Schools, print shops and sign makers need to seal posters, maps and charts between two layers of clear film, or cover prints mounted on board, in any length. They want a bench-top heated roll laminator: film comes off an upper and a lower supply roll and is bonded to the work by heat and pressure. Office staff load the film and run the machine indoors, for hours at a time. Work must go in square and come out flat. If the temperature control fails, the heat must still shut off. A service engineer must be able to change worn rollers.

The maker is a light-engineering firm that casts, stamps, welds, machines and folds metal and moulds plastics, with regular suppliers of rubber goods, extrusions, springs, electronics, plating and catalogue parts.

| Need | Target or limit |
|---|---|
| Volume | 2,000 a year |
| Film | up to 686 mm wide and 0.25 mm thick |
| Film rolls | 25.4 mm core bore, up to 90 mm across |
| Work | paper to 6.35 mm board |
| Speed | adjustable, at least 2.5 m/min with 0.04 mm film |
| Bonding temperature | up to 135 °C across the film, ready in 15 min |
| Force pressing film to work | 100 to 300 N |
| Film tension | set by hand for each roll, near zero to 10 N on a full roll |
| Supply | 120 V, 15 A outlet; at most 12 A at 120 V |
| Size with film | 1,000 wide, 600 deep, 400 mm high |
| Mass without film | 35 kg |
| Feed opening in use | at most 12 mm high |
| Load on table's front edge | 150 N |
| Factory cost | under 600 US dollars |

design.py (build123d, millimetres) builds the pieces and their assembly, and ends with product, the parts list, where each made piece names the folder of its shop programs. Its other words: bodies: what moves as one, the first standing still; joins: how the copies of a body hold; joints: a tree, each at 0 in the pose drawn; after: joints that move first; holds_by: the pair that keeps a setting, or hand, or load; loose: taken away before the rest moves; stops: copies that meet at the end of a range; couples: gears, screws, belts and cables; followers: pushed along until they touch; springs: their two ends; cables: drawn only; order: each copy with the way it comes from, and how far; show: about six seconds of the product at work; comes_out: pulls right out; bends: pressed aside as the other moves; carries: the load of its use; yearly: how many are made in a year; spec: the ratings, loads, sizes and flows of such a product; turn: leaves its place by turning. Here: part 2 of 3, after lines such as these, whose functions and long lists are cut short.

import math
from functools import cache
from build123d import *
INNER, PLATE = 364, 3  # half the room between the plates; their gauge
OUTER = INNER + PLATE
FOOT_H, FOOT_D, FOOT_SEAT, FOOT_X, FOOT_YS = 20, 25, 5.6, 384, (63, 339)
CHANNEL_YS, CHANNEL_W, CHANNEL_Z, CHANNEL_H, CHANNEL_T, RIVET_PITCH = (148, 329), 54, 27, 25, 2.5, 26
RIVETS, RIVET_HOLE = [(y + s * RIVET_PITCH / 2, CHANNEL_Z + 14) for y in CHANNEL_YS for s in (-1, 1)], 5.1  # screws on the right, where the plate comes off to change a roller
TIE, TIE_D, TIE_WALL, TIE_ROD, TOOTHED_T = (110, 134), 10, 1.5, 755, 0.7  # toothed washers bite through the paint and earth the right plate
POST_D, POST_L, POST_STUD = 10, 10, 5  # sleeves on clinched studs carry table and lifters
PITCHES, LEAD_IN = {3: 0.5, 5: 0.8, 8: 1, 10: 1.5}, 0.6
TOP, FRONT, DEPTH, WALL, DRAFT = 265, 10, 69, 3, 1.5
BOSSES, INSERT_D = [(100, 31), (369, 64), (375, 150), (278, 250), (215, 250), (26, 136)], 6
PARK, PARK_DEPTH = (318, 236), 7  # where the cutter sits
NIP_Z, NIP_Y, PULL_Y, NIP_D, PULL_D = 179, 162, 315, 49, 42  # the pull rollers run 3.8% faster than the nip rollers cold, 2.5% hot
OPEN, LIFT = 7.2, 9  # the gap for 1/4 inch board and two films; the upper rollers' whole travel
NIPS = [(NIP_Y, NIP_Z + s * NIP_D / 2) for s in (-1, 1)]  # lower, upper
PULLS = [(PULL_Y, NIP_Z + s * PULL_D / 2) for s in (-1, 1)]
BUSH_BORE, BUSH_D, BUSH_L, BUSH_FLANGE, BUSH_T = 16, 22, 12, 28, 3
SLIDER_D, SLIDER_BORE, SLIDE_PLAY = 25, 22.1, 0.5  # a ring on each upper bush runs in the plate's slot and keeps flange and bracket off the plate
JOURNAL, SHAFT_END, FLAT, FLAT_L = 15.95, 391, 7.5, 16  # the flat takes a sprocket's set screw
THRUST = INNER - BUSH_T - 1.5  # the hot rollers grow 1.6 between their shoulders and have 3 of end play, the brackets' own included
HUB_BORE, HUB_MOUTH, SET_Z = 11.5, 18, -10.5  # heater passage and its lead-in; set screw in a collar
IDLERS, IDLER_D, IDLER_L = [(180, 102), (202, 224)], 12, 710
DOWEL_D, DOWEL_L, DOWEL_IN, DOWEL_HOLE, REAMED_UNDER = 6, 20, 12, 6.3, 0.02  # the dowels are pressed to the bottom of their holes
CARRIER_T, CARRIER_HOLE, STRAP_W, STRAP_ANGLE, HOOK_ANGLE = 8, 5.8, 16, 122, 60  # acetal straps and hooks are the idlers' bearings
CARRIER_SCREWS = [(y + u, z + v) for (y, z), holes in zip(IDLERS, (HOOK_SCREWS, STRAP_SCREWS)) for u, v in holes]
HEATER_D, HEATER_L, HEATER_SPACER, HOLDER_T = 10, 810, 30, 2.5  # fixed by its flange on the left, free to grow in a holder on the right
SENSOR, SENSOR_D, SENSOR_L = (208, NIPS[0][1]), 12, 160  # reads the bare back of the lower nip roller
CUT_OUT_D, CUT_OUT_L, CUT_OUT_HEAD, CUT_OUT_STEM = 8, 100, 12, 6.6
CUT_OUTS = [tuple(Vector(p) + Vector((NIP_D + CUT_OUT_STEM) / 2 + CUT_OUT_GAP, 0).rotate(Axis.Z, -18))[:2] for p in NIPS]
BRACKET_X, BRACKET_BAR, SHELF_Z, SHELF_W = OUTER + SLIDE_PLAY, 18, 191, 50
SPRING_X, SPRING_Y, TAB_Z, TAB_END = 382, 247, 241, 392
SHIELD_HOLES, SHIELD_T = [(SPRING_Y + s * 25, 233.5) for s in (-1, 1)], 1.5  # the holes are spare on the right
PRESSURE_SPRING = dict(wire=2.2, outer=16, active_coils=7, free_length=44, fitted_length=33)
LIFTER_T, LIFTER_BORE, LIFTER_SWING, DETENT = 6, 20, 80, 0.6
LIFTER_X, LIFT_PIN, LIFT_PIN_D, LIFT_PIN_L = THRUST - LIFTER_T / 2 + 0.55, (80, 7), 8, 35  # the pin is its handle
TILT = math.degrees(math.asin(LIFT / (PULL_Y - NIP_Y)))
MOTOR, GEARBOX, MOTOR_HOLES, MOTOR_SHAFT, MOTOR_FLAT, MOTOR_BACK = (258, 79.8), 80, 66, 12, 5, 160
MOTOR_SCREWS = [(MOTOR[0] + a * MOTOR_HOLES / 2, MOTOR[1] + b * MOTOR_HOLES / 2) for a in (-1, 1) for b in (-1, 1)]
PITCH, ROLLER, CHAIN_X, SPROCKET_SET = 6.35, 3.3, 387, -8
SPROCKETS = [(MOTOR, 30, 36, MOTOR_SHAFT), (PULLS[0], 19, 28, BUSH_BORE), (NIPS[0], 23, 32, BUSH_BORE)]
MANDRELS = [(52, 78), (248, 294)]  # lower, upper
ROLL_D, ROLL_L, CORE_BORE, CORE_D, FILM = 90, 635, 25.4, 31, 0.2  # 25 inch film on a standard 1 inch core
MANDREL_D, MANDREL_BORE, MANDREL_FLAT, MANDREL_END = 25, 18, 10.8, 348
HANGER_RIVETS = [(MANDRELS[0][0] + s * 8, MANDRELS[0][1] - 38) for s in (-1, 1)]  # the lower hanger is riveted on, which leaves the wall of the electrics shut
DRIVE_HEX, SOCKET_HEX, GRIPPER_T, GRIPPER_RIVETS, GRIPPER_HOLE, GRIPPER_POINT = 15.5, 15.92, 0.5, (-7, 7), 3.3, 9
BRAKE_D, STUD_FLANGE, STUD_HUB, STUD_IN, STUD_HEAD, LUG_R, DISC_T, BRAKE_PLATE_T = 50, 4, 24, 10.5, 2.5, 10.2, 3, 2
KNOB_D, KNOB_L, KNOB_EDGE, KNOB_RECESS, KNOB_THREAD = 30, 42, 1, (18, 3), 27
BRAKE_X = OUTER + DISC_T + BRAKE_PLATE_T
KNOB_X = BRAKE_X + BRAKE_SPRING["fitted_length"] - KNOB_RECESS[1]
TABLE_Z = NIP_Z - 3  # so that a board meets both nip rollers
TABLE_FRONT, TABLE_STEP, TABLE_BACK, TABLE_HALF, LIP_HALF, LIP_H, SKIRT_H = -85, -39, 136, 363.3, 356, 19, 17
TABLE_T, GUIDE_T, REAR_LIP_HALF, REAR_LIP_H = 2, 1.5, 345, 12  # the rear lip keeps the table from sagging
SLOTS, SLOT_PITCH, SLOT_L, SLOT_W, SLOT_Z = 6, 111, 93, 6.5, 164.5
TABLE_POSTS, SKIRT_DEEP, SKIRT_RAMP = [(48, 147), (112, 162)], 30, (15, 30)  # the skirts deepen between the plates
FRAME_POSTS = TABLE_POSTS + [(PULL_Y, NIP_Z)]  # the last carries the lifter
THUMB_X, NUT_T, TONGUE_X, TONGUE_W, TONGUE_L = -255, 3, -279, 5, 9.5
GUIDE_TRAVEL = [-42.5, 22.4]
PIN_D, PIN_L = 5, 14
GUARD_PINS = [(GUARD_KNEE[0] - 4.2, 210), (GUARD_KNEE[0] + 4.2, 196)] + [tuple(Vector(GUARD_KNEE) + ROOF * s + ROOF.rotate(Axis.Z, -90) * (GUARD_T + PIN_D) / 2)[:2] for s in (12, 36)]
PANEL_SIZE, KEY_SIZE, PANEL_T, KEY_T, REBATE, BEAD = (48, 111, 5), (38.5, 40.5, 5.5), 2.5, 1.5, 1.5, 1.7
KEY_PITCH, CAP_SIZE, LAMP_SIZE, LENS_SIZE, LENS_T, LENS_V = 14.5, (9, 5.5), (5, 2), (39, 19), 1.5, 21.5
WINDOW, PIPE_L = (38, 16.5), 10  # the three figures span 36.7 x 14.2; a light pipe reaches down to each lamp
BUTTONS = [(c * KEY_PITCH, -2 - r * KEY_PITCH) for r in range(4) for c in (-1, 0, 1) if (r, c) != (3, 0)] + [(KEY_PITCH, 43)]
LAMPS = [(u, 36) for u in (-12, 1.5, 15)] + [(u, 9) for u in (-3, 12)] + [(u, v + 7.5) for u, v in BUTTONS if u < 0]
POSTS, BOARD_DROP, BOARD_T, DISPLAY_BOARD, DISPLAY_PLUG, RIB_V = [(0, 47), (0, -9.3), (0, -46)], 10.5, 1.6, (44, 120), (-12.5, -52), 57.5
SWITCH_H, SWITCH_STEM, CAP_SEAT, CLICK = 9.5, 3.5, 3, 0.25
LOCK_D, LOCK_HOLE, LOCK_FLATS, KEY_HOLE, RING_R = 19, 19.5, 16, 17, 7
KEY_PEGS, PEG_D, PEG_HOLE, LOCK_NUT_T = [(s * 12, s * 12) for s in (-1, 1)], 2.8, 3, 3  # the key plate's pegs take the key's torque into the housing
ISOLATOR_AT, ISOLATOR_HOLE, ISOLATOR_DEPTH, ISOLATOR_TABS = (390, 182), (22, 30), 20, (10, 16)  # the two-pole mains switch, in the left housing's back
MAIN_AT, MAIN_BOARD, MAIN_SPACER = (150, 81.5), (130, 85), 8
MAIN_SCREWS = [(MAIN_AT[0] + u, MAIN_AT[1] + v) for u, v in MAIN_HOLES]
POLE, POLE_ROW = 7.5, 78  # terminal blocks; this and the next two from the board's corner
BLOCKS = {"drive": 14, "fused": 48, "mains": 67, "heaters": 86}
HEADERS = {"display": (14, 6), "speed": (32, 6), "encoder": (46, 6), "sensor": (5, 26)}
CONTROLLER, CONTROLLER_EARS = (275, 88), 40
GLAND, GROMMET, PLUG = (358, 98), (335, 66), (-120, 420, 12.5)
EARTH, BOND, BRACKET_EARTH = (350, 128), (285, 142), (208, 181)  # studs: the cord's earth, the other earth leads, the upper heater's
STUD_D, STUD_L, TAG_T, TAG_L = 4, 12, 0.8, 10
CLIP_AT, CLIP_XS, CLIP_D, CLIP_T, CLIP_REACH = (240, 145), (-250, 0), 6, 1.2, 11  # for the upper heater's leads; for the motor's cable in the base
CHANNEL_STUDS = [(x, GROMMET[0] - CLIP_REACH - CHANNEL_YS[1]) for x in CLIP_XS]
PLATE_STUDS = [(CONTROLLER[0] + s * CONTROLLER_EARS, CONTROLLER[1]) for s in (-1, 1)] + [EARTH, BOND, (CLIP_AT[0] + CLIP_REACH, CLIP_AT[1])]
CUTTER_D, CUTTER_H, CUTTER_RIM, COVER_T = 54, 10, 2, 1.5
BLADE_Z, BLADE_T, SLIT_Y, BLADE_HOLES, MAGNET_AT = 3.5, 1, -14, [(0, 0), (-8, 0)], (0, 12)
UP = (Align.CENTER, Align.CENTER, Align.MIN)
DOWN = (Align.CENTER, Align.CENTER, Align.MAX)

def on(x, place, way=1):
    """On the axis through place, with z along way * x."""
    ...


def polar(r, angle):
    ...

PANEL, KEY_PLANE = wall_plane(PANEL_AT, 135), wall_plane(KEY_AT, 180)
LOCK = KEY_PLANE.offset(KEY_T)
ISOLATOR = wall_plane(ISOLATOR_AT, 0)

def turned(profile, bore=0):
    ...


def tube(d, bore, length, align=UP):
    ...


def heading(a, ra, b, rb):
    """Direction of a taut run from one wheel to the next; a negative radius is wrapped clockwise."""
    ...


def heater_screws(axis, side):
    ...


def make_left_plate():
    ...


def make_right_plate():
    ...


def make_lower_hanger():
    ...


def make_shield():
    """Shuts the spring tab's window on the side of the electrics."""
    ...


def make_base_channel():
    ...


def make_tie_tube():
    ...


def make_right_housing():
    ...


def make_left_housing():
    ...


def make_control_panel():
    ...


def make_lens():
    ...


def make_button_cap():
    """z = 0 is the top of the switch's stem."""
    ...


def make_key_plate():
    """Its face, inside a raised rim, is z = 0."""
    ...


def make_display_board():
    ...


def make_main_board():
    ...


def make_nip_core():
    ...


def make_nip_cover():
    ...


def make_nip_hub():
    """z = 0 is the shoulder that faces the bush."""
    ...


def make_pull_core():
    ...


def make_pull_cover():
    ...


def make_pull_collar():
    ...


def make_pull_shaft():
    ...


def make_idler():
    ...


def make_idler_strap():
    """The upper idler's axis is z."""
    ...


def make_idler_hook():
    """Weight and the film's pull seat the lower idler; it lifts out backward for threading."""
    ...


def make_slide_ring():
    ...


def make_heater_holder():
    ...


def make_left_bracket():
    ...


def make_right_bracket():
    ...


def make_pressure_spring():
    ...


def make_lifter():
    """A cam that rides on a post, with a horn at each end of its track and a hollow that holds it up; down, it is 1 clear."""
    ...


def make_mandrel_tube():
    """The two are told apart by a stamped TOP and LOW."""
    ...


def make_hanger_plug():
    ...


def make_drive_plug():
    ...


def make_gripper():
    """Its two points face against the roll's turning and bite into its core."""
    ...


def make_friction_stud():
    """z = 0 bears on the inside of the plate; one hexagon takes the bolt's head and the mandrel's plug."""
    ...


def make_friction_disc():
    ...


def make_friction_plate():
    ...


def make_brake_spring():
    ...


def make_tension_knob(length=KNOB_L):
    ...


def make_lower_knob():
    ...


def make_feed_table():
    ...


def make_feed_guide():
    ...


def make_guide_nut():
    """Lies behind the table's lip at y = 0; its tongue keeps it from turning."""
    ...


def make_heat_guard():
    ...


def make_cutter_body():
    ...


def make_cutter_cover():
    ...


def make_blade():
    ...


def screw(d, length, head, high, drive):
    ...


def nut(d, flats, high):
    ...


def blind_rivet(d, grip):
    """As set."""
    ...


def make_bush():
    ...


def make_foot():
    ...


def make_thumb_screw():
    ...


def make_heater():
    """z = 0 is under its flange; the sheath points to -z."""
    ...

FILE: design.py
def make_cut_out():
    """z = 0 is under its head; the stem points to -z."""
    with BuildPart() as cut_out:
        add(screw(CUT_OUT_D, 6, 11, 5, "hexagon"))
        Cylinder(5, CUT_OUT_HEAD, align=UP)
        Cylinder(CUT_OUT_STEM / 2, CUT_OUT_L, align=DOWN)
    return cut_out.part


def make_sensor():
    """Its lead leaves at z = 0 and its window looks along -x."""
    with BuildPart() as sensor:
        Cylinder(SENSOR_D / 2, SENSOR_L, align=UP)
        with Locations(Location((1.5 - SENSOR_D / 2, 0, SENSOR_L - 7), (0, -90, 0))):
            Cylinder(3, 2, align=UP, mode=Mode.SUBTRACT)
    return sensor.part

def make_motor():
    """z = 0 is the gearbox's face."""
    with BuildPart() as motor:
        with BuildSketch():
            RectangleRounded(GEARBOX, GEARBOX, 6)
        extrude(amount=-50)
        Cylinder(32, MOTOR_BACK, align=DOWN)
        Cylinder(12.5, 2, align=UP)
        with GridLocations(MOTOR_HOLES, MOTOR_HOLES, 2, 2):
            Cylinder(2.5, 12, align=DOWN, mode=Mode.SUBTRACT)
        Cylinder(MOTOR_SHAFT / 2 + 0.03, 40, mode=Mode.SUBTRACT)
    return motor.part


def make_motor_shaft():
    with BuildPart() as shaft:
        with Locations((0, 0, -19.9)):
            Cylinder(MOTOR_SHAFT / 2, SHAFT_END - INNER + 20, align=UP)
        with Locations((MOTOR_FLAT, 0, 8)):
            Box(MOTOR_SHAFT, MOTOR_SHAFT, 40, align=(Align.MIN, Align.CENTER, Align.MIN), mode=Mode.SUBTRACT)
    return shaft.part


def pitch_radius(teeth):
    return PITCH / 2 / math.sin(math.pi / teeth)


@cache
def chain_layout():
    """The chain's pins, and the angle of a tooth gap on each sprocket."""
    wheels = [(Vector(place), pitch_radius(teeth), teeth) for place, teeth, *_ in SPROCKETS]
    runs = [heading(a, ra, b, rb) for (a, ra, _), (b, rb, _) in zip(wheels, wheels[1:] + wheels[:1])]
    pins, gaps, s = [], [], 0
    for k, (centre, r, teeth) in enumerate(wheels):
        start, wrap = runs[k - 1] - 90, (runs[k] - runs[k - 1]) % 360 * teeth / 360
        gaps.append(start + s * 360 / teeth)
        while s < wrap:
            pins.append(centre + polar(r, start + s * 360 / teeth))
            s += 1
        (far, far_r, _), s = wheels[(k + 1) % 3], s - wrap
        a, b = centre + polar(r, runs[k] - 90), far + polar(far_r, runs[k] - 90)
        while s < (b - a).length / PITCH - 0.05:
            pins.append(a + polar(s * PITCH, runs[k]))
            s += 1
        s -= (b - a).length / PITCH
    return pins, gaps


def make_chain():
    pins = chain_layout()[0]
    links = [Location((p + q) / 2, math.degrees(math.atan2(q.Y - p.Y, q.X - p.X))) for p, q in zip(pins, pins[1:] + pins[:1])]
    with BuildPart() as chain:
        for z, some in ((-3.25, links[1::2]), (-2.4, links[::2]), (1.6, links[::2]), (2.45, links[1::2])):
            with BuildSketch(Plane.XY.offset(z)):
                with Locations(*some):
                    SlotCenterToCenter(PITCH, 5.8)
        extrude(amount=0.8)
        with Locations(*pins):
            Cylinder(ROLLER / 2, 5.6)
    return chain.part


def sprocket(k):
    (_, teeth, hub, bore), gap = SPROCKETS[k], chain_layout()[1][k]
    r, seat = pitch_radius(teeth), ROLLER / 2 + 0.1
    with BuildPart() as wheel:
        with BuildSketch():
            Circle(r + 1.7)
            with PolarLocations(r, teeth, gap):
                Circle(seat, mode=Mode.SUBTRACT)
                Polygon((-0.8, -1.5), (2, -2.9), (2, 2.9), (-0.8, 1.5), align=None, mode=Mode.SUBTRACT)
        extrude(amount=1.4, both=True)
        Cylinder(hub / 2, 13, align=DOWN)
        Cylinder(bore / 2, 30, mode=Mode.SUBTRACT)
        with Locations(Location((0, 0, SPROCKET_SET), (0, 90, 0))):
            Cylinder(2.5, hub, align=UP, mode=Mode.SUBTRACT)
    return wheel.part


def make_film_core():
    """Round the gripper, whose points have cut into the card."""
    with BuildPart() as core:
        add(on(0, (0, -MANDREL_FLAT)) * tube(CORE_D, CORE_BORE, ROLL_L, Align.CENTER))
        add(make_gripper(), mode=Mode.SUBTRACT)
    return core.part


def make_film_web():
    """Both webs, from the rolls round idlers and nip rollers to the back."""
    with BuildPart() as film:
        with BuildSketch(Plane.YZ):
            for k, turn in enumerate((1, -1)):
                wheels = [(Vector(p), s * turn * (d + FILM) / 2) for p, d, s in ((MANDRELS[k], ROLL_D, 1), (IDLERS[k], IDLER_D, 1), (NIPS[k], NIP_D, -1))]
                runs = [heading(*a, *b) for a, b in zip(wheels, wheels[1:])] + [0]
                touch = lambda wheel, run: wheels[wheel][0] + polar(wheels[wheel][1], runs[run] - 90)
                with BuildLine(mode=Mode.PRIVATE) as path:
                    for w in (1, 2):
                        Line(touch(w - 1, w - 1), touch(w, w - 1))
                        TangentArc(touch(w, w - 1), touch(w, w), tangent=polar(1, runs[w - 1]))
                    Line(touch(2, 2), touch(2, 2) + Vector(PULL_Y - NIP_Y + 40, 0))
                add([Face(path.wire().offset_2d(FILM / 2, side=s, closed=True)) for s in (Side.LEFT, Side.RIGHT)])
        extrude(amount=ROLL_L / 2, both=True)
    return film.part


def make_light_pipe():
    with BuildPart() as pipe:
        Box(*LAMP_SIZE, PIPE_L, align=DOWN)
    return pipe.part


def make_switch():
    with BuildPart() as body:
        Box(6, 6, 3.5, align=UP)
        with GridLocations(7.5, 4.5, 2, 2):
            Box(1.5, 0.7, 0.3, align=UP)
        with Locations((0, 0, 2.4)):
            Cylinder(SWITCH_STEM / 2 + 0.1, 2, align=UP, mode=Mode.SUBTRACT)
    return body.part


def make_mains_switch():
    """z = 0 is under its flange; the tabs point to -z."""
    w, h = ISOLATOR_HOLE
    with BuildPart() as switch:
        Box(w + 3, h + 3, 2, align=UP)
        Box(w, h, ISOLATOR_DEPTH, align=DOWN)
        with BuildSketch(Plane.YZ):  # rocker
            Polygon((-12, 0), (12, 0), (12, 3.5), (0, 3.5), (-12, 6), align=None)
        extrude(amount=w / 2 - 3, both=True)
        with Locations((0, 0, -ISOLATOR_DEPTH)), GridLocations(*ISOLATOR_TABS, 2, 2):
            Box(0.8, 6.3, 8, align=DOWN)
    return switch.part

def make_lock_barrel():
    with BuildPart() as barrel:
        Cylinder(LOCK_D / 2, 24, align=DOWN)
        Box(LOCK_FLATS, LOCK_D, 24, align=DOWN, mode=Mode.INTERSECT)
        add(turned([(8, 5), (11, 1), (11, 0)]))
        with Locations((0, 0, -15)):
            Cylinder(6.55, 20, align=UP, mode=Mode.SUBTRACT)
    return barrel.part


def make_lock_contacts():
    """The insulating block on the barrel's tail, with its two tabs."""
    with BuildPart() as block:
        with Locations((0, 0, -24)):
            Cylinder(7.5, 6, align=DOWN)
        with Locations((-4, 0, -30), (4, 0, -30)):
            Box(0.8, 6, 8, align=DOWN)
    return block.part


def make_lock_plug():
    with BuildPart() as plug:
        add(turned([(5.5, 6), (6.5, 5), (6.5, -15)]))
        with Locations((0, 0, -13)):
            Box(7.1, 2.1, 20, align=UP, mode=Mode.SUBTRACT)
    return plug.part


def make_key():
    """Its shoulder is at the origin and its blade points to -y."""
    with BuildPart() as key:
        with BuildSketch():
            with Locations((0, 11.5)):
                Ellipse(11, 10)
            with Locations((0, 2)):
                Rectangle(9, 4)
            Polygon((-3.5, 0), (-3.5, -4), (-2, -6), (-3.5, -8), (-1.5, -11), (-3, -13), (0, -18), (2, -18), (3.5, -15), (3.5, 0), align=None)
            with Locations((0, KEY_HOLE)):
                Circle(2.75, mode=Mode.SUBTRACT)
        extrude(amount=1, both=True)
    return key.part


def make_key_ring():
    with BuildPart() as ring:
        Torus(RING_R, 0.6)
    return ring.part


def make_controller():
    with BuildPart() as controller:
        Box(2 * CONTROLLER_EARS + 10, 70, 2, align=UP)
        Box(2 * CONTROLLER_EARS - 14, 66, 24, align=UP)
        with GridLocations(2 * CONTROLLER_EARS, 0, 2, 1):
            Cylinder(2.25, 2, align=UP, mode=Mode.SUBTRACT)
        with Locations((0, -26, 24)), GridLocations(12, 0, 5, 1):  # L1, L2, A-, A+ and the speed input
            Box(6.3, 0.8, 8, align=UP)
        with Locations((0, 20, 26)):  # armature fuse
            Cylinder(2.5, 20, rotation=(0, 90, 0))
    return controller.part


def make_gland():
    with BuildPart() as gland:
        add(nut(8.6, 19, 3.5))
        add(turned([(7.6, 25), (10.6, 20), (10.6, 5.5), (7.6, 5.5), (7.6, 3.5), (8, 0), (8, -8)], 8.6))
    return gland.part


def make_grommet():
    return turned([(8, 2), (8, 0), (6, 0), (6, -PLATE), (7, -PLATE), (6, -PLATE - 2)], 8)


def make_plug():
    """NEMA 5-15P; the blades point to -z."""
    with BuildPart() as plug:
        with BuildSketch():
            RectangleRounded(25, 25, 7)
        extrude(amount=26, taper=8)
        Cylinder(5.5, 46, align=UP)
        with Locations((-6.35, 4), (6.35, 4)):
            Box(1.5, 6.35, 16, align=DOWN)
        with Locations((0, -7.9)):
            Cylinder(2.4, 20, align=DOWN)
    return plug.part


def ring_terminal(d, bore):
    with BuildPart() as tag:
        with BuildSketch():
            Circle(d / 2)
            Rectangle(d / 2 + TAG_L, 4, align=(Align.MIN, Align.CENTER))
            Circle(bore / 2, mode=Mode.SUBTRACT)
        extrude(amount=TAG_T)
    return tag.part


def make_cable_clip():
    """The cable runs along y."""
    with BuildPart() as clip:
        with BuildSketch(Plane.XZ):
            Rectangle(CLIP_REACH + 5, 2 * CLIP_T, align=Align.MIN)
            with Locations((0, CLIP_D / 2 + CLIP_T)):
                Circle(CLIP_D / 2 + CLIP_T)
                Circle(CLIP_D / 2, mode=Mode.SUBTRACT)
        extrude(amount=5, both=True)
        with Locations((CLIP_REACH, 0)):
            Cylinder(2.2, 2 * CLIP_T, align=UP, mode=Mode.SUBTRACT)
    return clip.part


def make_guard_pin():
    with BuildPart() as pin:
        add(tube(PIN_D, PIN_D - 2, PIN_L))
        Box(PIN_D, 0.8, PIN_L, align=(Align.MIN, Align.CENTER, Align.MIN), mode=Mode.SUBTRACT)
    return pin.part


# Earth terminals: the cord's, three on the bonding stud, the bracket's
TAGS = [on(x, p, -1) * Rot(0, 0, turn) for x, p, turn in (
    (-OUTER, EARTH, 180), (-OUTER, BOND, 30), (-OUTER - TAG_T, BOND, 160), (-OUTER - 2 * TAG_T, BOND, 220), (-BRACKET_X - PLATE, BRACKET_EARTH, 0))]
LOCK_TAG = KEY_PLANE.offset(-WALL - LOCK_NUT_T - TAG_T).location * Rot(0, 0, 90)  # between two nuts, so that no plastic carries its contact
HEATER_SEATS = list(zip(NIPS, (OUTER, BRACKET_X + PLATE)))  # on the plates; on the brackets

if __name__ == "__main__":
    sides = (-1, 1)
    bush, bush_ring, pin, dowel = make_bush(), tube(31, BUSH_D, 0.5), make_guard_pin(), tube(DOWEL_D, 0, DOWEL_L)
    set_screw, sprocket_screw, post_stud, post_sleeve = screw(5, 5, 0, 0, "socket"), screw(5, 6, 0, 0, "socket"), tube(POST_STUD, 0, 20), tube(POST_D, 5.3, POST_L)
    wiring_stud, wiring_nut, post_nut, jam_nut, sensor_nut = tube(STUD_D, 0, STUD_L), nut(4, 7, 5), nut(5, 8, 6.2), nut(6, 10, 5.2), nut(SENSOR_D, 14, 2)
    earth_terminal, cable_clip, toothed_washer = ring_terminal(8, 4.3), make_cable_clip(), tube(11, 6.4, TOOTHED_T)
    nip_core, nip_cover, nip_hub = make_nip_core(), make_nip_cover(), make_nip_hub()
    pull_core, pull_cover, pull_collar, pull_shaft = make_pull_core(), make_pull_cover(), make_pull_collar(), make_pull_shaft()

    channel, idler, lifter, heater, foot = make_base_channel(), make_idler(), make_lifter(), make_heater(), make_foot()
    mandrel, hanger_plug, drive_plug, gripper = make_mandrel_tube(), make_hanger_plug(), make_drive_plug(), make_gripper()
    stud, disc, friction_plate = make_friction_stud(), make_friction_disc(), make_friction_plate()
    slide_ring, strap, hook, holder, cut_out, light_pipe = make_slide_ring(), make_idler_strap(), make_idler_hook(), make_heater_holder(), make_cut_out(), make_light_pipe()
    hanger_rivet, shield_rivet = blind_rivet(4.8, 2 * PLATE), blind_rivet(3.2, PLATE + SHIELD_T)
    frame_screw, lift_pin, barrel_nut = screw(4, 14, 8, 3.1, "cross"), tube(LIFT_PIN_D, 0, LIFT_PIN_L), nut(LOCK_D, 22, LOCK_NUT_T)
    pressure_spring, brake_spring, switch, cap, key = make_pressure_spring(), make_brake_spring(), make_switch(), make_button_cap(), make_key()
    frame_rivet, gripper_rivet = blind_rivet(4.8, PLATE + CHANNEL_T), blind_rivet(3.2, MANDREL_FLAT - MANDREL_BORE / 2 + GRIPPER_T + 0.2)
    lock_nut, large_washer, stem = nut(6, 10, 7), tube(18, 6.4, 1.6), turned([(SWITCH_STEM / 2 - 0.15, SWITCH_H), (SWITCH_STEM / 2, SWITCH_H - 0.15), (SWITCH_STEM / 2, 2.7)])
    foot_screw, housing_screw, motor_screw, board_screw = screw(5, 16, 9.5, 3.7, "cross"), screw(5, 10, 9.5, 3.7, "cross"), screw(5, 12, 9.5, 2.75, "button"), screw(3, 14, 5.6, 2.4, "cross")
    insert, panel_screw, heater_screw = tube(INSERT_D, 5, 7, DOWN), screw(2.9, 9.5, 5.5, 2.4, "cross"), screw(3, 35, 5.5, 3, "socket")
    pressure_screw, brake_bolt = screw(6, 60, 10, 4, "hexagon"), screw(10, 50, 16, 6.4, "hexagon")
    heater_spacer, board_spacer, film_roll, film_core = tube(6, 3.2, HEATER_SPACER), tube(6, 3.2, MAIN_SPACER), tube(ROLL_D, CORE_D, ROLL_L, Align.CENTER), make_film_core()
    feet = [Pos(s * FOOT_X, y, FOOT_H) for s in sides for y in FOOT_YS]
    collars = [on(s * THRUST, p, s) for p in PULLS for s in sides]
    sprockets = [on(CHAIN_X, s[0]) for s in SPROCKETS]
    springs = [Pos(s * SPRING_X, SPRING_Y, SHELF_Z) for s in sides]
    washer_z = PRESSURE_SPRING["fitted_length"]
    grippers = [Location((0, y, z + MANDREL_FLAT), (0, 0, turn)) for (y, z), turn in zip(MANDRELS, (0, 180))]
    posts = [on(s * INNER, p, -s) for s in sides for p in FRAME_POSTS]
    studs = [(on(-INNER, p, -1), PLATE + grip) for p, grip in zip(PLATE_STUDS, (2, 2, TAG_T, 3 * TAG_T, 2 * CLIP_T))] + [(on(-BRACKET_X, BRACKET_EARTH, -1), PLATE + TAG_T)]
    studs += [(Pos(x, CHANNEL_YS[1] + y, CHANNEL_Z), CHANNEL_T + 2 * CLIP_T) for x, y in CHANNEL_STUDS]
    board_face = PANEL.offset(-BOARD_DROP).location
    lock, cutter = LOCK.location, on(-INNER - DEPTH + PARK_DEPTH, PARK, -1) * Rot(0, 0, 180)
    ring = lock * Pos(0, -5.2, 6 + KEY_HOLE + 4.4)
    assembly = Compound(children=[
        Pos(-INNER, 0, 0) * make_left_plate(),  # Left plate-1
        Pos(INNER, 0, 0) * make_right_plate(),  # Right plate-1
        *[Pos(0, y, CHANNEL_Z) * channel for y in CHANNEL_YS],  # Base channel
        *[on(-OUTER, p, -1) * frame_rivet for p in RIVETS],  # Frame rivet
        *[on(OUTER, p) * frame_screw for p in RIVETS],  # Frame screw
        *[on(INNER - CHANNEL_T, p, -1) * wiring_nut for p in RIVETS],  # Frame nut
        Pos(-INNER, 0, 0) * make_lower_hanger(),  # Lower hanger-1
        *[on(PLATE - INNER, p) * hanger_rivet for p in HANGER_RIVETS],  # Hanger rivet
        on(-INNER, (0, 0)) * make_shield(),  # Shield-1
        *[on(SHIELD_T - INNER, p) * shield_rivet for p in SHIELD_HOLES],  # Shield rivet
        on(0, TIE) * make_tie_tube(),  # Tie tube-1
        on(TIE_ROD / 2, TIE) * tube(6, 0, TIE_ROD, DOWN),  # Tie rod-1
        *[on(s * OUTER, TIE, s) * toothed_washer for s in sides],  # Toothed washer
        *[on(s * (OUTER + TOOTHED_T), TIE, s) * lock_nut for s in sides],  # Lock nut
        *[p * Pos(0, 0, washer_z + 1.6) * lock_nut for p in springs],  # Lock nut
        *[p * foot for p in feet],  # Foot
        *[p * Pos(0, 0, -FOOT_SEAT) * Rot(180, 0, 0) * foot_screw for p in feet],  # Foot screw
        *[p * Pos(0, 0, PLATE) * post_nut for p in feet],  # Foot nut
        *[on(s * OUTER, p, -s) * pin for s in sides for p in GUARD_PINS],  # Guard pin
        *[p * Pos(0, 0, -PLATE) * post_stud for p in posts],  # Post stud
        *[p * post_sleeve for p in posts],  # Post sleeve
        *[p * Pos(0, 0, POST_L) * post_nut for p in posts],  # Post nut
        *[on(s * INNER, p, -s) * bush for s in sides for p in (NIPS[0], PULLS[0])],  # Bush
        *[on(s * (INNER - SLIDE_PLAY), p, -s) * bush for s in sides for p in (NIPS[1], PULLS[1])],  # Bush
        *[on(s * (INNER - SLIDE_PLAY), p, s) * slide_ring for s in sides for p in (NIPS[1], PULLS[1])],  # Slide ring
        *[on(s * (BRACKET_X + PLATE), p, s) * bush_ring for s in sides for p in (NIPS[1], PULLS[1])],  # Bush ring
        *[on(0, p) * nip_core for p in NIPS],  # Nip core
        *[on(0, p) * nip_cover for p in NIPS],  # Nip cover
        *[on(s * THRUST, p, s) * nip_hub for p in NIPS for s in sides],  # Nip hub
        *[on(0, p) * pull_core for p in PULLS],  # Pull core
        *[on(0, p) * pull_cover for p in PULLS],  # Pull cover
        *[on(0, p) * pull_shaft for p in PULLS],  # Pull shaft
        *[p * pull_collar for p in collars],  # Pull collar
        *[p * Location((JOURNAL / 2 + 5, 0, SET_Z), (0, 90, 0)) * set_screw for p in collars],  # Set screw
        *[on(s * LIFTER_X, PULLS[1]) * lifter for s in sides],  # Lifter
        *[on(s * (LIFTER_X + LIFTER_T / 2), tuple(Vector(PULLS[1]) + LIFT_PIN)[:2], -s) * lift_pin for s in sides],  # Lift pin
        *[on(0, p) * idler for p in IDLERS],  # Idler
        *[on(s * (IDLER_L / 2 - DOWEL_IN), p, s) * dowel for p in IDLERS for s in sides],  # Idler dowel
        *[on(s * (INNER - CARRIER_T / 2), IDLERS[0]) * hook for s in sides],  # Idler hook
        *[on(s * (INNER - CARRIER_T / 2), IDLERS[1]) * strap for s in sides],  # Idler strap
        *[on(s * (INNER - CARRIER_T), p, -s) * motor_screw for s in sides for p in CARRIER_SCREWS],  # Carrier screw
        Pos(-BRACKET_X, 0, 0) * make_left_bracket(),  # Left bracket-1
        Pos(BRACKET_X, 0, 0) * make_right_bracket(),  # Right bracket-1
        *[p * pressure_spring for p in springs],  # Pressure spring
        *[p * Pos(0, 0, washer_z) * large_washer for p in springs],  # Large washer
        *[Pos(s * SPRING_X, SPRING_Y, TAB_Z + PLATE) * pressure_screw for s in sides],  # Pressure screw
        *[Location((s * SPRING_X, SPRING_Y, TAB_Z), (180, 0, 0)) * jam_nut for s in sides],  # Jam nut
        *[on(-x - HEATER_SPACER, p, -1) * heater for p, x in HEATER_SEATS],  # Heater
        *[on(x + HEATER_SPACER, p) * holder for p, x in HEATER_SEATS],  # Heater holder
        *[on(s * x, q, s) * heater_spacer for p, x in HEATER_SEATS for s in sides for q in heater_screws(p, s)],  # Heater spacer
        *[on(s * (x + HEATER_SPACER + HOLDER_T), q, s) * heater_screw for p, x in HEATER_SEATS for s in sides for q in heater_screws(p, s)],  # Heater screw
        *[on(-x, p, -1) * cut_out for p, (_, x) in zip(CUT_OUTS, HEATER_SEATS)],  # Cut-out
        on(-OUTER - 8, SENSOR) * make_sensor(),  # Sensor-1
        *[on(x, SENSOR, way) * sensor_nut for x, way in ((-INNER, 1), (-OUTER, -1))],  # Sensor nut
        on(INNER, MOTOR) * make_motor(),  # Motor-1
        on(INNER, MOTOR) * make_motor_shaft(),  # Motor shaft-1
        *[on(OUTER, p) * motor_screw for p in MOTOR_SCREWS],  # Motor screw
        sprockets[0] * sprocket(0),  # Motor sprocket-1
        sprockets[1] * sprocket(1),  # Pull sprocket-1
        sprockets[2] * sprocket(2),  # Nip sprocket-1
        *[p * Location((r + 6, 0, SPROCKET_SET), (0, 90, 0)) * sprocket_screw for p, r in zip(sprockets, (MOTOR_FLAT, FLAT, FLAT))],  # Sprocket screw
        on(CHAIN_X, (0, 0)) * make_chain(),  # Chain-1
        *[on(0, p) * mandrel for p in MANDRELS],  # Mandrel tube
        *[on(-MANDREL_END, p, -1) * hanger_plug for p in MANDRELS],  # Hanger plug
        *[on(MANDREL_END, p) * drive_plug for p in MANDRELS],  # Drive plug
        *[p * gripper for p in grippers],  # Gripper
        *[p * Pos(x, 0, GRIPPER_T) * gripper_rivet for p in grippers for x in GRIPPER_RIVETS],  # Gripper rivet
        *[p * film_core for p in grippers],  # Film core
        *[on(0, p) * film_roll for p in MANDRELS],  # Film roll
        Location() * make_film_web(),  # Film web-1
        *[on(INNER, p) * stud for p in MANDRELS],  # Friction stud
        *[on(INNER + STUD_HEAD, p, -1) * brake_bolt for p in MANDRELS],  # Brake bolt
        *[on(OUTER, p) * disc for p in MANDRELS],  # Friction disc
        *[on(OUTER + DISC_T, p) * friction_plate for p in MANDRELS],  # Friction plate
        *[on(BRAKE_X, p) * brake_spring for p in MANDRELS],  # Brake spring
        on(KNOB_X, MANDRELS[0]) * make_lower_knob(),  # Lower knob-1
        on(KNOB_X, MANDRELS[1]) * make_tension_knob(),  # Tension knob-1
        on(-OUTER - MAIN_SPACER, MAIN_AT, -1) * make_main_board(),  # Main board-1
        *[on(-OUTER, p, -1) * board_spacer for p in MAIN_SCREWS],  # Board spacer
        *[on(-OUTER - MAIN_SPACER - BOARD_T, p, -1) * board_screw for p in MAIN_SCREWS],  # Board screw
        on(-OUTER, CONTROLLER, -1) * make_controller(),  # Motor controller-1
        *[p * wiring_stud for p, _ in studs],  # Wiring stud
        *[p * Pos(0, 0, grip) * wiring_nut for p, grip in studs],  # Wiring nut
        *[p * earth_terminal for p in TAGS],  # Earth terminal
        on(-OUTER, CLIP_AT, -1) * cable_clip,  # Cable clip
        *[Location((x, GROMMET[0], CHANNEL_Z + CHANNEL_T), (0, 0, -90)) * cable_clip for x in CLIP_XS],  # Cable clip
        on(-INNER, GLAND) * make_gland(),  # Cord gland-1
        on(-OUTER, GLAND, -1) * nut(16, 22, 5),  # Gland nut-1
        on(-INNER, GROMMET) * make_grommet(),  # Grommet-1
        on(PLUG[0], PLUG[1:], -1) * make_plug(),  # Mains plug-1
        ISOLATOR.location * make_mains_switch(),  # Mains switch-1
        Pos(-INNER, 0, 0) * make_left_housing(),  # Left housing-1
        Pos(INNER, 0, 0) * make_right_housing(),  # Right housing-1
        *[on(s * OUTER, p, -s) * insert for s in sides for p in BOSSES],  # Insert
        *[on(s * INNER, p, -s) * housing_screw for s in sides for p in BOSSES],  # Housing screw
        PANEL.location * make_control_panel(),  # Control panel-1

        PANEL.location * Pos(0, LENS_V, PANEL_T - REBATE - LENS_T) * make_lens(),  # Lens-1
        *[PANEL.location * Pos(u, v, PANEL_T - REBATE) * light_pipe for u, v in LAMPS],  # Light pipe
        board_face * Pos(0, 0, -BOARD_T) * make_display_board(),  # Display board-1
        *[board_face * Pos(u, v, -BOARD_T) * Rot(180, 0, 0) * panel_screw for u, v in POSTS],  # Panel screw
        *[board_face * Pos(u, v) * switch for u, v in BUTTONS],  # Switch
        *[board_face * Pos(u, v) * stem for u, v in BUTTONS],  # Switch stem
        *[board_face * Pos(u, v, SWITCH_H) * cap for u, v in BUTTONS],  # Button cap
        lock * make_key_plate(),  # Key plate-1
        lock * make_lock_barrel(),  # Lock barrel-1
        lock * make_lock_contacts(),  # Lock contacts-1
        lock * make_lock_plug(),  # Lock plug-1
        LOCK_TAG * ring_terminal(24, LOCK_D + 0.2),  # Lock earth tag-1
        *[LOCK_TAG * Pos(0, 0, z) * barrel_nut for z in (TAG_T, -LOCK_NUT_T)],  # Lock barrel nut
        lock * Location((0, 0, 6), (90, 0, 0)) * key,  # Key-1
        ring * Rot(0, 90, 0) * make_key_ring(),  # Key ring-1
        ring * Pos(0, -RING_R - 2.05 - KEY_HOLE, 0) * key,  # Key-2
        cutter * Pos(*MAGNET_AT, -1.6) * large_washer,  # Large washer
        cutter * make_cutter_body(),  # Cutter body-1
        cutter * Pos(0, 0, BLADE_Z) * make_blade(),  # Blade-1
        cutter * Pos(0, 0, BLADE_Z - COVER_T) * make_cutter_cover(),  # Cutter cover-1
        cutter * Pos(0, 0, BLADE_Z - COVER_T) * Rot(180, 0, 0) * screw(2.2, 6.5, 4.2, 1.8, "cross"),  # Cutter screw-1
        cutter * Pos(*MAGNET_AT) * tube(12, 0, 2),  # Magnet-1
        Pos(0, 0, TABLE_Z) * make_feed_table(),  # Feed table-1
        Pos(0, 0, TABLE_Z) * make_feed_guide(),  # Feed guide-1
        Pos(0, TABLE_FRONT + TABLE_T, SLOT_Z) * make_guide_nut(),  # Guide nut-1
        Location((THUMB_X, TABLE_FRONT - GUIDE_T, SLOT_Z), (90, 0, 0)) * make_thumb_screw(),  # Thumb screw-1
        Location() * make_heat_guard(),  # Heat guard-1
    ])

# ---- The product

def made(name, material, finish, **more):
    return {name: {"folder": name.lower().replace(" ", "_"), "material": material, "finish": finish, **more}}


def bought(name, sold_as, material=None, finish=None, **more):
    return {name: {"bought": sold_as, **({"material": material, "finish": finish or material} if material else {}), **more}}


def thread(male, d, pitch, start, end):
    return {"male": male, "d": d, "pitch": pitch, "from": tuple(start), "to": tuple(end)}


def copies(name, *numbers):
    """copies("Pin", 3) is Pin-3; copies("Pin", 1, 4) is Pin-1 to Pin-4."""
    return [f"{name}-{n}" for n in range(numbers[0], numbers[-1] + 1)]


def put(names, way=None, travel=0, **more):
    return {"put": [names] if isinstance(names, str) else names, **({"from": list(way), "travel": travel} if way else {}), **more}


def hinge(name, body, place, way, carrier="frame", **more):
    return {"name": name, "type": "hinge", "on": carrier, "moves": body, "at": [0, *place], "axis": [way, 0, 0], **more}


def lead(d, colour, *points, sheath="PVC"):
    return {"d": d, "finish": f"{colour} {sheath}", "through": [[p[2] if len(p) > 2 else "frame", list(p[0]), list(p[1])] for p in points]}


def pole(block, n):
    """Mouth of a terminal on the main board."""
    return (-OUTER - MAIN_SPACER - BOARD_T - 4, MAIN_AT[0] - MAIN_BOARD[0] / 2 + BLOCKS[block] + n * POLE, MAIN_AT[1] - MAIN_BOARD[1] / 2 + POLE_ROW + 3)


def header(name):
    return (-OUTER - MAIN_SPACER - BOARD_T - 5, *(c - s / 2 + h for c, s, h in zip(MAIN_AT, MAIN_BOARD, HEADERS[name])))


def tab(n):
    return (-OUTER - 31, CONTROLLER[0] + 12 * (n - 2), CONTROLLER[1] + 26)


def heater_end(k, dy):
    (y, z), x = HEATER_SEATS[k]
    return (-x - HEATER_SPACER - 10, y + dy, z)


def cut_out_end(k, dy):
    return (-HEATER_SEATS[k][1] - CUT_OUT_HEAD, CUT_OUTS[k][0] + dy, CUT_OUTS[k][1])


def tail(tag, d=8):
    """Where a lead leaves an earth terminal, and which way."""
    plane = Plane(tag)
    return tuple(plane.from_local_coords((d / 2 + TAG_L - 1, 0, TAG_T))), tuple(plane.x_dir)


def into(place, way):
    return place, tuple(-c for c in way)


def clipped(dy):
    """Down through the clip on the left plate."""
    return [((-OUTER - CLIP_T - CLIP_D / 2, CLIP_AT[0] + dy, CLIP_AT[1] + dz), BELOW) for dz in (5, -5)]


LEFT, RIGHT, FORE, AFT, ABOVE, BELOW = (-1, 0, 0), (1, 0, 0), (0, -1, 0), (0, 1, 0), (0, 0, 1), (0, 0, -1)
PANEL_OUT, PANEL_IN, KEY_OUT, KEY_IN = (tuple(s * p.z_dir) for p in (PANEL, KEY_PLANE) for s in (1, -1))
STEEL, SHEET_STEEL, TURNING_STEEL, ALUMINIUM = "mild steel S235", "steel DC01", "free-cutting steel 11SMnPb30", "aluminium 6061-T6"
GEAR_MOTOR = "gear motor 90 V DC 40 W, 14 rpm, 12 N m, with encoder"
TACT, KEY_SWITCH, ROLL = "tactile switch 6 x 6 x 9.5, surface mount, 3.5 N", "key switch 19 mm, 125 V 10 A, 2 keys", "laminating film roll 25 in, 1 in core"
KNOBS, LEVELS, HANDS, KEYS = ("Lower knob-1", "Tension knob-1"), ("lower", "upper"), ("left", "right"), range(1, len(BUTTONS) + 1)
CORD_IN, MOTOR_OUT = (-OUTER - 5, *GLAND), (-OUTER - 8, *GROMMET)
LOCK_TAGS = [tuple(LOCK.from_local_coords((u, 0, -37))) for u in (-4, 4)]
CORD_TABS, BOARD_TABS = [[tuple(ISOLATOR.from_local_coords((u * ISOLATOR_TABS[0] / 2, v * ISOLATOR_TABS[1] / 2, -ISOLATOR_DEPTH - 7))) for u in (1, -1)] for v in (1, -1)]  # live and neutral

product = {
    "name": "Heated roll laminator, 27 inch",
    "yearly": 2000,
    "pieces": {k: v for piece in [
        *[made(n, STEEL, "#b4b6b8 paint") for n in ("Left plate", "Right plate", "Base channel")],
        made("Feed table", "structural steel S355", "#b4b6b8 paint"),
        *[made(n, STEEL, "zinc steel") for n in ("Tie tube", "Left bracket", "Right bracket", "Lifter", "Lower hanger", "Heater holder", "Slide ring")],
        *[made(n, STEEL, "blackened steel") for n in ("Nip core", "Pull core")],
        *[made(n, SHEET_STEEL, "zinc steel") for n in ("Guide nut", "Friction plate", "Shield")],
        *[made(n, TURNING_STEEL, "zinc steel") for n in ("Nip hub", "Pull collar")],
        *[made(n, "ABS V0", "#414244 plastic") for n in ("Left housing", "Right housing")],
        *[made(n, "ABS", "#55565a plastic") for n in ("Cutter body", "Cutter cover", "Button cap")],
        *[made(n, ALUMINIUM, "aluminium") for n in ("Hanger plug", "Drive plug")],
        *[made(n, "spring steel", "steel") for n in ("Pressure spring", "Brake spring", "Blade")],
        made("Main board", "FR4", "green"), made("Display board", "FR4", "black"),
        made("Control panel", "ABS V0", "#bcbec0 plastic"), made("Key plate", "ABS V0", "#7c7d80 plastic"), made("Lens", "acrylic", "smoked clear"),
        made("Nip cover", "silicone", "#38383a rubber"), made("Pull cover", "rubber EPDM", "#38383a rubber"),  # moulded to size in a seamless barrel, not ground
        made("Pull shaft", "stainless steel 303", "stainless steel"),
        made("Idler", "stainless steel 303", "chrome"),
        made("Mandrel tube", "aluminium 6063-T6", "aluminium"), made("Gripper", "spring steel", "blackened steel", flexible=True),
        made("Friction stud", "PA6-GF30", "black plastic"), made("Friction disc", "acetal (POM)", "black plastic"),
        *[made(n, ALUMINIUM, "black anodised") for n in ("Tension knob", "Lower knob")], *[made(n, "acetal (POM)", "#b4b6b8 plastic") for n in ("Idler strap", "Idler hook")],
        made("Feed guide", SHEET_STEEL, "black paint"), made("Heat guard", "PC", "clear"),
        bought("Tie rod", f"ROD M6x{TIE_ROD}"), bought("Lock nut", "ISO7040 M6"), bought("Jam nut", "ISO4032 M6"), bought("Idler dowel", f"ISO2338 {DOWEL_D}x{DOWEL_L}"),
        bought("Post stud", f"STUD M{POST_STUD}x20"), bought("Post nut", "ISO7040 M5"), bought("Foot nut", "ISO7040 M5"), bought("Wiring stud", f"STUD M{STUD_D}x{STUD_L}"), bought("Wiring nut", "ISO10511 M4"),
        *[bought(n, f"{size} with locking patch") for n, size in (
            ("Set screw", "ISO4026 M5x5"), ("Sprocket screw", "ISO4026 M5x6"), ("Heater screw", "ISO4762 M3x35"), ("Motor screw", "ISO7380 M5x12"), ("Carrier screw", "ISO7380 M5x12"), ("Board screw", "ISO7045 M3x14"))],
        bought("Foot screw", "ISO7045 M5x16"), bought("Pressure screw", "ISO4017 M6x60"), bought("Brake bolt", "ISO4017 M10x50"),
        bought("Frame screw", "ISO7045 M4x14"), bought("Frame nut", "ISO10511 M4"), bought("Lift pin", f"ISO2338 {LIFT_PIN_D}x{LIFT_PIN_L}"),
        bought("Housing screw", "ISO7045 M5x10"), bought("Insert", "INSERT M5x7"), bought("Panel screw", "TAPPING 2.9x9.5"), bought("Cutter screw", "TAPPING 2.2x6.5"),
        bought("Magnet", "MAGNET 12x2"), bought("Large washer", "large washer ISO 7093 M6", "zinc steel"),
        bought("Frame rivet", "blind rivet 4.8 x 10, dome, aluminium, grip 4 to 6", "aluminium", set=True),
        bought("Hanger rivet", "blind rivet 4.8 x 12, dome, aluminium, grip 6 to 8", "aluminium", set=True),
        bought("Shield rivet", "blind rivet 3.2 x 8, dome, aluminium, grip 3.5 to 5", "aluminium", set=True),
        bought("Gripper rivet", "blind rivet 3.2 x 6, dome, aluminium, grip 1.5 to 3.5", "aluminium", set=True),
        bought("Foot", f"rubber foot {FOOT_D} x {FOOT_H}, screw hole M5, 14 kg", "rubber", "black rubber"),
        bought("Guard pin", f"slotted spring pin ISO 8752 {PIN_D} x {PIN_L}, heavy duty", "spring steel", "zinc steel"),
        bought("Post sleeve", f"round spacer M5 x {POST_L}, bore 5.3, outside {POST_D}, steel", "zinc steel"),
        bought("Bush", "flanged sintered bush 16 x 22 x 12, flange 28 x 3, with oil for 200 C", "sintered bronze", "bronze"),
        bought("Toothed washer", "toothed lock washer DIN 6797 A, M6, 6.4 x 11 x 0.7", "spring steel", "zinc steel"),
        bought("Bush ring", "push-on retaining ring for a 22 shaft, 31 x 0.5", "spring steel", "blackened steel"),
        bought("Heater", f"flanged cartridge heater {HEATER_D} x {HEATER_L}, 120 V 650 W, unheated for 50 at the flange and 60 at the tip", "stainless steel 304", grams=310),
        bought("Cut-out", f"thermal cut-out, screw-in probe M{CUT_OUT_D} x 1, {CUT_OUT_L} long, opens at 130 C, 125 V 10 A", "brass", grams=30, threads=[thread(True, CUT_OUT_D, 1, (0, 0, 0), (0, 0, -6))]),
        bought("Light pipe", f"press-in light pipe, rectangular {LAMP_SIZE[0]} x {LAMP_SIZE[1]}, {PIPE_L} long", "PC", "frosted clear"),
        bought("Sensor", f"infrared thermocouple type K, side view, M{SENSOR_D} x 1, {SENSOR_L} long", "stainless steel 303", "stainless steel", grams=70, threads=[thread(True, SENSOR_D, 1, (0, 0, 0), (0, 0, 30))]),
        bought("Sensor nut", "thin panel nut M12x1, hexagon 14, 2 thick, brass", "brass", threads=[thread(False, SENSOR_D, 1, (0, 0, 0), (0, 0, 2))]),
        bought("Heater spacer", "aluminium round spacer M3 x 30, plain, outside 6", "aluminium"), bought("Board spacer", "round spacer M3 x 8, bore 3.2, outside 6, nylon", "PA6", "white plastic"),
        bought("Motor", GEAR_MOTOR, "steel", "dark grey paint", grams=2600,
               threads=[thread(False, 5, 0.8, (y - MOTOR[0], z - MOTOR[1], 0), (y - MOTOR[0], z - MOTOR[1], -12)) for y, z in MOTOR_SCREWS]),
        bought("Motor shaft", GEAR_MOTOR, "steel C45", "steel"),
        *[bought(f"{n} sprocket", f"sprocket 25B{teeth}, bore {bore}, for an M5 set screw", "steel C45", "steel", threads=[thread(False, 5, 0.8, (hub / 2, 0, SPROCKET_SET), (bore / 2, 0, SPROCKET_SET))])
          for n, (_, teeth, hub, bore) in zip(("Motor", "Pull", "Nip"), SPROCKETS)],
        bought("Chain", "roller chain 04C-1 (ANSI 25), 82 pitches", "steel"),
        bought("Film roll", ROLL, "PET", "#e4e4e6 plastic", prop=True), bought("Film core", ROLL, "card", "#77787a paint", prop=True),
        bought("Film web", "laminating film, threaded", "PET", "frosted clear", prop=True, flexible=True),
        bought("Motor controller", "speed controller 120 V AC to 90 V DC, with current limit and 1 A armature fuse, isolated 0 to 5 V input", "aluminium", "dark green plastic", grams=220),
        bought("Earth terminal", "ring terminal M4, bare", "brass"), bought("Lock earth tag", "earth tag for a 19 mm barrel", "brass"),
        bought("Cable clip", "nylon P-clip 6 mm, 10 wide, M4, black", "PA6", "black plastic", flexible=True),
        bought("Cord gland", "GLAND M16"), bought("Gland nut", "gland locknut M16 x 1.5", "PA6", "black plastic", threads=[thread(False, 16, 1.5, (0, 0, 0), (0, 0, 5))]),
        bought("Grommet", "push-in grommet with a tapered lip, hole 12, bore 8", "rubber", "black rubber"),
        bought("Mains plug", "cord set SJT 16/3 with a moulded 5-15P plug, 125 V 13 A", "PVC", "black plastic"),
        bought("Mains switch", "two-pole rocker switch, snap-in, hole 22 x 30, 125 V 16 A, 6.3 tabs", "PA6", "black plastic"),
        bought("Switch", TACT, "PA6", "black plastic"), bought("Switch stem", TACT, "acetal (POM)", "black plastic"),
        bought("Lock barrel", KEY_SWITCH, "zinc", "chrome", threads=[thread(True, LOCK_D, 1, (0, 0, 0), (0, 0, -24))]), bought("Lock plug", KEY_SWITCH, "zinc", "chrome"),
        bought("Lock contacts", KEY_SWITCH, "PA6", "black plastic"), bought("Lock barrel nut", "panel nut M19 x 1", "zinc steel", threads=[thread(False, LOCK_D, 1, (0, 0, 0), (0, 0, 3))]),
        bought("Key", "cut key, as supplied with the lock", "brass", "nickel"), bought("Key ring", "key ring 15, wire 1.2", "spring steel", "nickel"),
        bought("Thumb screw", "knurled thumb screw M3 x 8, with collar, head 12 x 7.5", "stainless steel 303", "stainless steel", threads=[thread(True, 3, 0.5, (0, 0, 0), (0, 0, -8))]),
    ] for k, v in piece.items()},
    "bodies": {
        "frame": ["Left plate-1"],
        "carriage": ["Left bracket-1", "Right bracket-1", *copies("Bush", 5, 8), *copies("Slide ring", 1, 4), *copies("Bush ring", 1, 4), "Heater-2", "Heater holder-2", *copies("Heater spacer", 5, 8), *copies("Heater screw", 5, 8),
                     "Cut-out-2", "Wiring stud-6", "Wiring nut-6", "Earth terminal-5"],
        "motor shaft": ["Motor shaft-1", "Motor sprocket-1", "Sprocket screw-1"],
        **{f"{level} nip roller": [f"Nip core-{n}", f"Nip cover-{n}", *copies("Nip hub", 2 * n - 1, 2 * n)] + ["Nip sprocket-1", "Sprocket screw-3"] * (n == 1) for n, level in enumerate(LEVELS, 1)},
        **{f"{level} pull roller": [f"Pull core-{n}", f"Pull cover-{n}", f"Pull shaft-{n}", *copies("Pull collar", 2 * n - 1, 2 * n), *copies("Set screw", 2 * n - 1, 2 * n)] + ["Pull sprocket-1", "Sprocket screw-2"] * (n == 1)
           for n, level in enumerate(LEVELS, 1)},
        **{f"{level} idler": [f"Idler-{n}", *copies("Idler dowel", 2 * n - 1, 2 * n)] for n, level in enumerate(LEVELS, 1)},
        **{f"{level} mandrel": [f"{piece}-{n}" for piece in ("Mandrel tube", "Hanger plug", "Drive plug", "Gripper", "Film core", "Film roll", "Friction stud", "Brake bolt", "Friction plate", "Brake spring")]
           + copies("Gripper rivet", 2 * n - 1, 2 * n) for n, level in enumerate(LEVELS, 1)},
        **{f"{level} knob": [knob] for level, knob in zip(LEVELS, KNOBS)},
        "lifters": copies("Lifter", 1, 2) + copies("Lift pin", 1, 2),
        **{f"button {n}": [f"Switch stem-{n}", f"Button cap-{n}"] for n in KEYS},
        "table": ["Feed table-1"], "guide": ["Feed guide-1", "Guide nut-1"], "thumb screw": ["Thumb screw-1"], "lock": ["Lock plug-1"],
        "keys": ["Key-1", "Key ring-1", "Key-2"],  # ring and spare key dangle
    },
    "joins": [
        *[[c, f"{hand.title()} plate-1", "press"] for k, hand in enumerate(HANDS) for c in copies("Guard pin", 4 * k + 1, 4 * k + 4) + copies("Bush", 2 * k + 1, 2 * k + 2)],
        *[[f"Post stud-{n}", "Left plate-1" if n < 4 else "Right plate-1", "press"] for n in range(1, 7)],  # clinched
        *[[f"Wiring stud-{n}", sheet, "press"] for n, sheet in enumerate(["Left plate-1"] * 5 + ["Left bracket-1"] + ["Base channel-2"] * 2, 1)],  # clinched
        *[[f"Bush-{n + 4}", other, "press"] for n in (1, 2, 3, 4) for other in ("Left bracket-1" if n < 3 else "Right bracket-1", f"Bush ring-{n}")],
        *[[f"{end}-{n}", f"{roller}-{(n + 1) // 2}", "press"] for end, roller in (("Nip hub", "Nip core"), ("Pull collar", "Pull core"), ("Idler dowel", "Idler")) for n in (1, 2, 3, 4)],
        *[[f"{a}-{n}", f"{b}-{n}", how] for n in (1, 2) for a, b, how in (
            ("Nip cover", "Nip core", "overmould"), ("Pull cover", "Pull core", "overmould"), ("Hanger plug", "Mandrel tube", "press"), ("Drive plug", "Mandrel tube", "press"), ("Lift pin", "Lifter", "press"))],
        *[[c, "Control panel-1", "press"] for c in copies("Light pipe", 1, len(LAMPS))],
        *[[f"Brake bolt-{n}", f"Friction stud-{n}", "press"] for n in (1, 2)],  # a push fit: the hexagon drives, and the spring seats the head
        *[[f"Switch-{n}", "Display board-1", "solder"] for n in KEYS],
        *[[f"Button cap-{n}", f"Switch stem-{n}", "press"] for n in KEYS],  # a push fit: the flange behind the panel keeps the cap
        *[[f"Insert-{n}", "Left housing-1" if n < 7 else "Right housing-1", "press"] for n in range(1, 13)],  # knurled and melted in
        ["Mains switch-1", "Left housing-1", "press"],  # its side clips snap in behind the wall
        ["Lens-1", "Control panel-1", "glue"], ["Large washer-3", "Left housing-1", "glue"], ["Magnet-1", "Cutter cover-1", "glue"], ["Magnet-1", "Large washer-3", "magnet"],
        ["Key ring-1", "Key-1", "linked"], ["Key ring-1", "Key-2", "linked"],
        *[["Heat guard-1", f"Guard pin-{n}", "rests"] for n in (3, 4, 7, 8)],
    ],

    "joints": [
        hinge("motor", "motor shaft", MOTOR, -1),
        # A board also lifts the front of the carriage alone
        {"name": "nip", "type": "turn-slide", "on": "frame", "moves": "carriage", "at": [0, *NIPS[1]], "axis": ABOVE, "about": RIGHT, "range": {"slide": [0, LIFT], "turn": [0, TILT]}},
        *[hinge(f"lower {n}", f"lower {n} roller", p[0], -1) for n, p in (("nip", NIPS), ("pull", PULLS))],
        *[hinge(f"upper {n}", f"upper {n} roller", p[1], 1, "carriage") for n, p in (("nip", NIPS), ("pull", PULLS))],
        *[hinge(f"{level} idler", f"{level} idler", p, way) for level, p, way in zip(LEVELS, IDLERS, (1, -1))],
        # Each mandrel also lifts out of its fork and leaves its stud in the plate
        *[hinge(f"{level} roll", f"{level} mandrel", p, way, holds_by=[f"Friction plate-{n}", f"Friction disc-{n}"]) for n, level, p, way in zip((1, 2), LEVELS, MANDRELS, (1, -1))],
        *[hinge(f"{level} tension", f"{level} knob", p, -1, f"{level} mandrel", type="screw", pitch=PITCHES[10], range=[-4200, 1560], holds_by=[KNOBS[n - 1], f"Brake spring-{n}"], comes_out=True)
          for n, level, p in zip((1, 2), LEVELS, MANDRELS)],
        hinge("lifters", "lifters", PULLS[1], 1, "carriage", range=[0, LIFTER_SWING], holds_by=["Lifter-1", "Post sleeve-3"]),
        hinge("table", "table", TABLE_POSTS[1], -1, range=[0, 42]),  # once tilted, it draws off forward
        # With its screw out, the guide also goes to any other slot
        {"name": "guide", "type": "slide", "on": "table", "moves": "guide", "at": [THUMB_X, TABLE_FRONT, SLOT_Z], "axis": RIGHT, "range": GUIDE_TRAVEL, "after": {"thumb screw": -360}, "holds_by": ["Guide nut-1", "Feed table-1"]},
        {"name": "thumb screw", "type": "screw", "on": "guide", "moves": "thumb screw", "at": [THUMB_X, TABLE_FRONT, SLOT_Z], "axis": AFT, "pitch": PITCHES[3], "range": [-3600, 0], "comes_out": True},
        {"name": "lock", "type": "hinge", "on": "frame", "moves": "lock", "at": tuple(LOCK.origin), "axis": KEY_IN, "range": [0, 90], "holds_by": ["Lock plug-1", "Lock barrel-1"]},
        {"name": "key", "type": "slide", "on": "lock", "moves": "keys", "at": tuple(LOCK.origin), "axis": KEY_OUT, "range": [0, 25], "loose": True},
        *[{"name": f"button {n}", "type": "slide", "on": "frame", "moves": f"button {n}", "at": tuple(PANEL.from_local_coords(p)), "axis": PANEL_IN, "range": [0, CLICK]} for n, p in zip(KEYS, BUTTONS)],
    ],
    "stops": [{"joint": "guide", "at": at, "between": [c, "Feed table-1"]} for at, c in zip(GUIDE_TRAVEL, ("Guide nut-1", "Thumb screw-1"))],
    "couples": [
        *[{"follows": f"lower {n}", "drive": "motor", "between": [f"{n.title()} sprocket-1", "Motor sprocket-1"], "belt": "Chain-1"} for n in ("nip", "pull")],
        *[{"follows": f"upper {n}", "drive": f"lower {n}", "between": copies(f"{n.title()} cover", 1, 2)[::-1], "friction": True} for n in ("nip", "pull")],
    ],
    "followers": [{"joint": "nip.turn", "between": ["Lifter-1", "Post sleeve-3"], "toward": -1}],
    "bends": [["Film web-1", "Nip cover-2"]],
    "springs": [
        *[{"copy": f"Pressure spring-{n}", "from": ["carriage", [s * SPRING_X, SPRING_Y, SHELF_Z]], "to": ["frame", [s * SPRING_X, SPRING_Y, SHELF_Z + PRESSURE_SPRING["fitted_length"]]]} for n, s in ((1, -1), (2, 1))],
        *[{"copy": f"Brake spring-{n}", "from": [f"{level} mandrel", [BRAKE_X, *p]], "to": [f"{level} knob", [KNOB_X + KNOB_RECESS[1], *p]]} for n, level, p in zip((1, 2), LEVELS, MANDRELS)],
    ],

    "cables": [
        lead(8.4, "black", ((PLUG[0] - 46, *PLUG[1:]), LEFT), ((-260, 400, 30), (-1, -0.7, 0.7)), ((30 - INNER, *GLAND), LEFT), (CORD_IN, LEFT)),  # the cord is 2 m long
        lead(2.6, "green", (CORD_IN, LEFT), into(*tail(TAGS[0]))),
        # Live and neutral both go through the mains switch
        *[lead(2.6, colour, (CORD_IN, LEFT), ((-392 - 10 * n, 346, 136), ABOVE), (CORD_TABS[n], AFT)) for n, colour in enumerate(("black", "white"))],
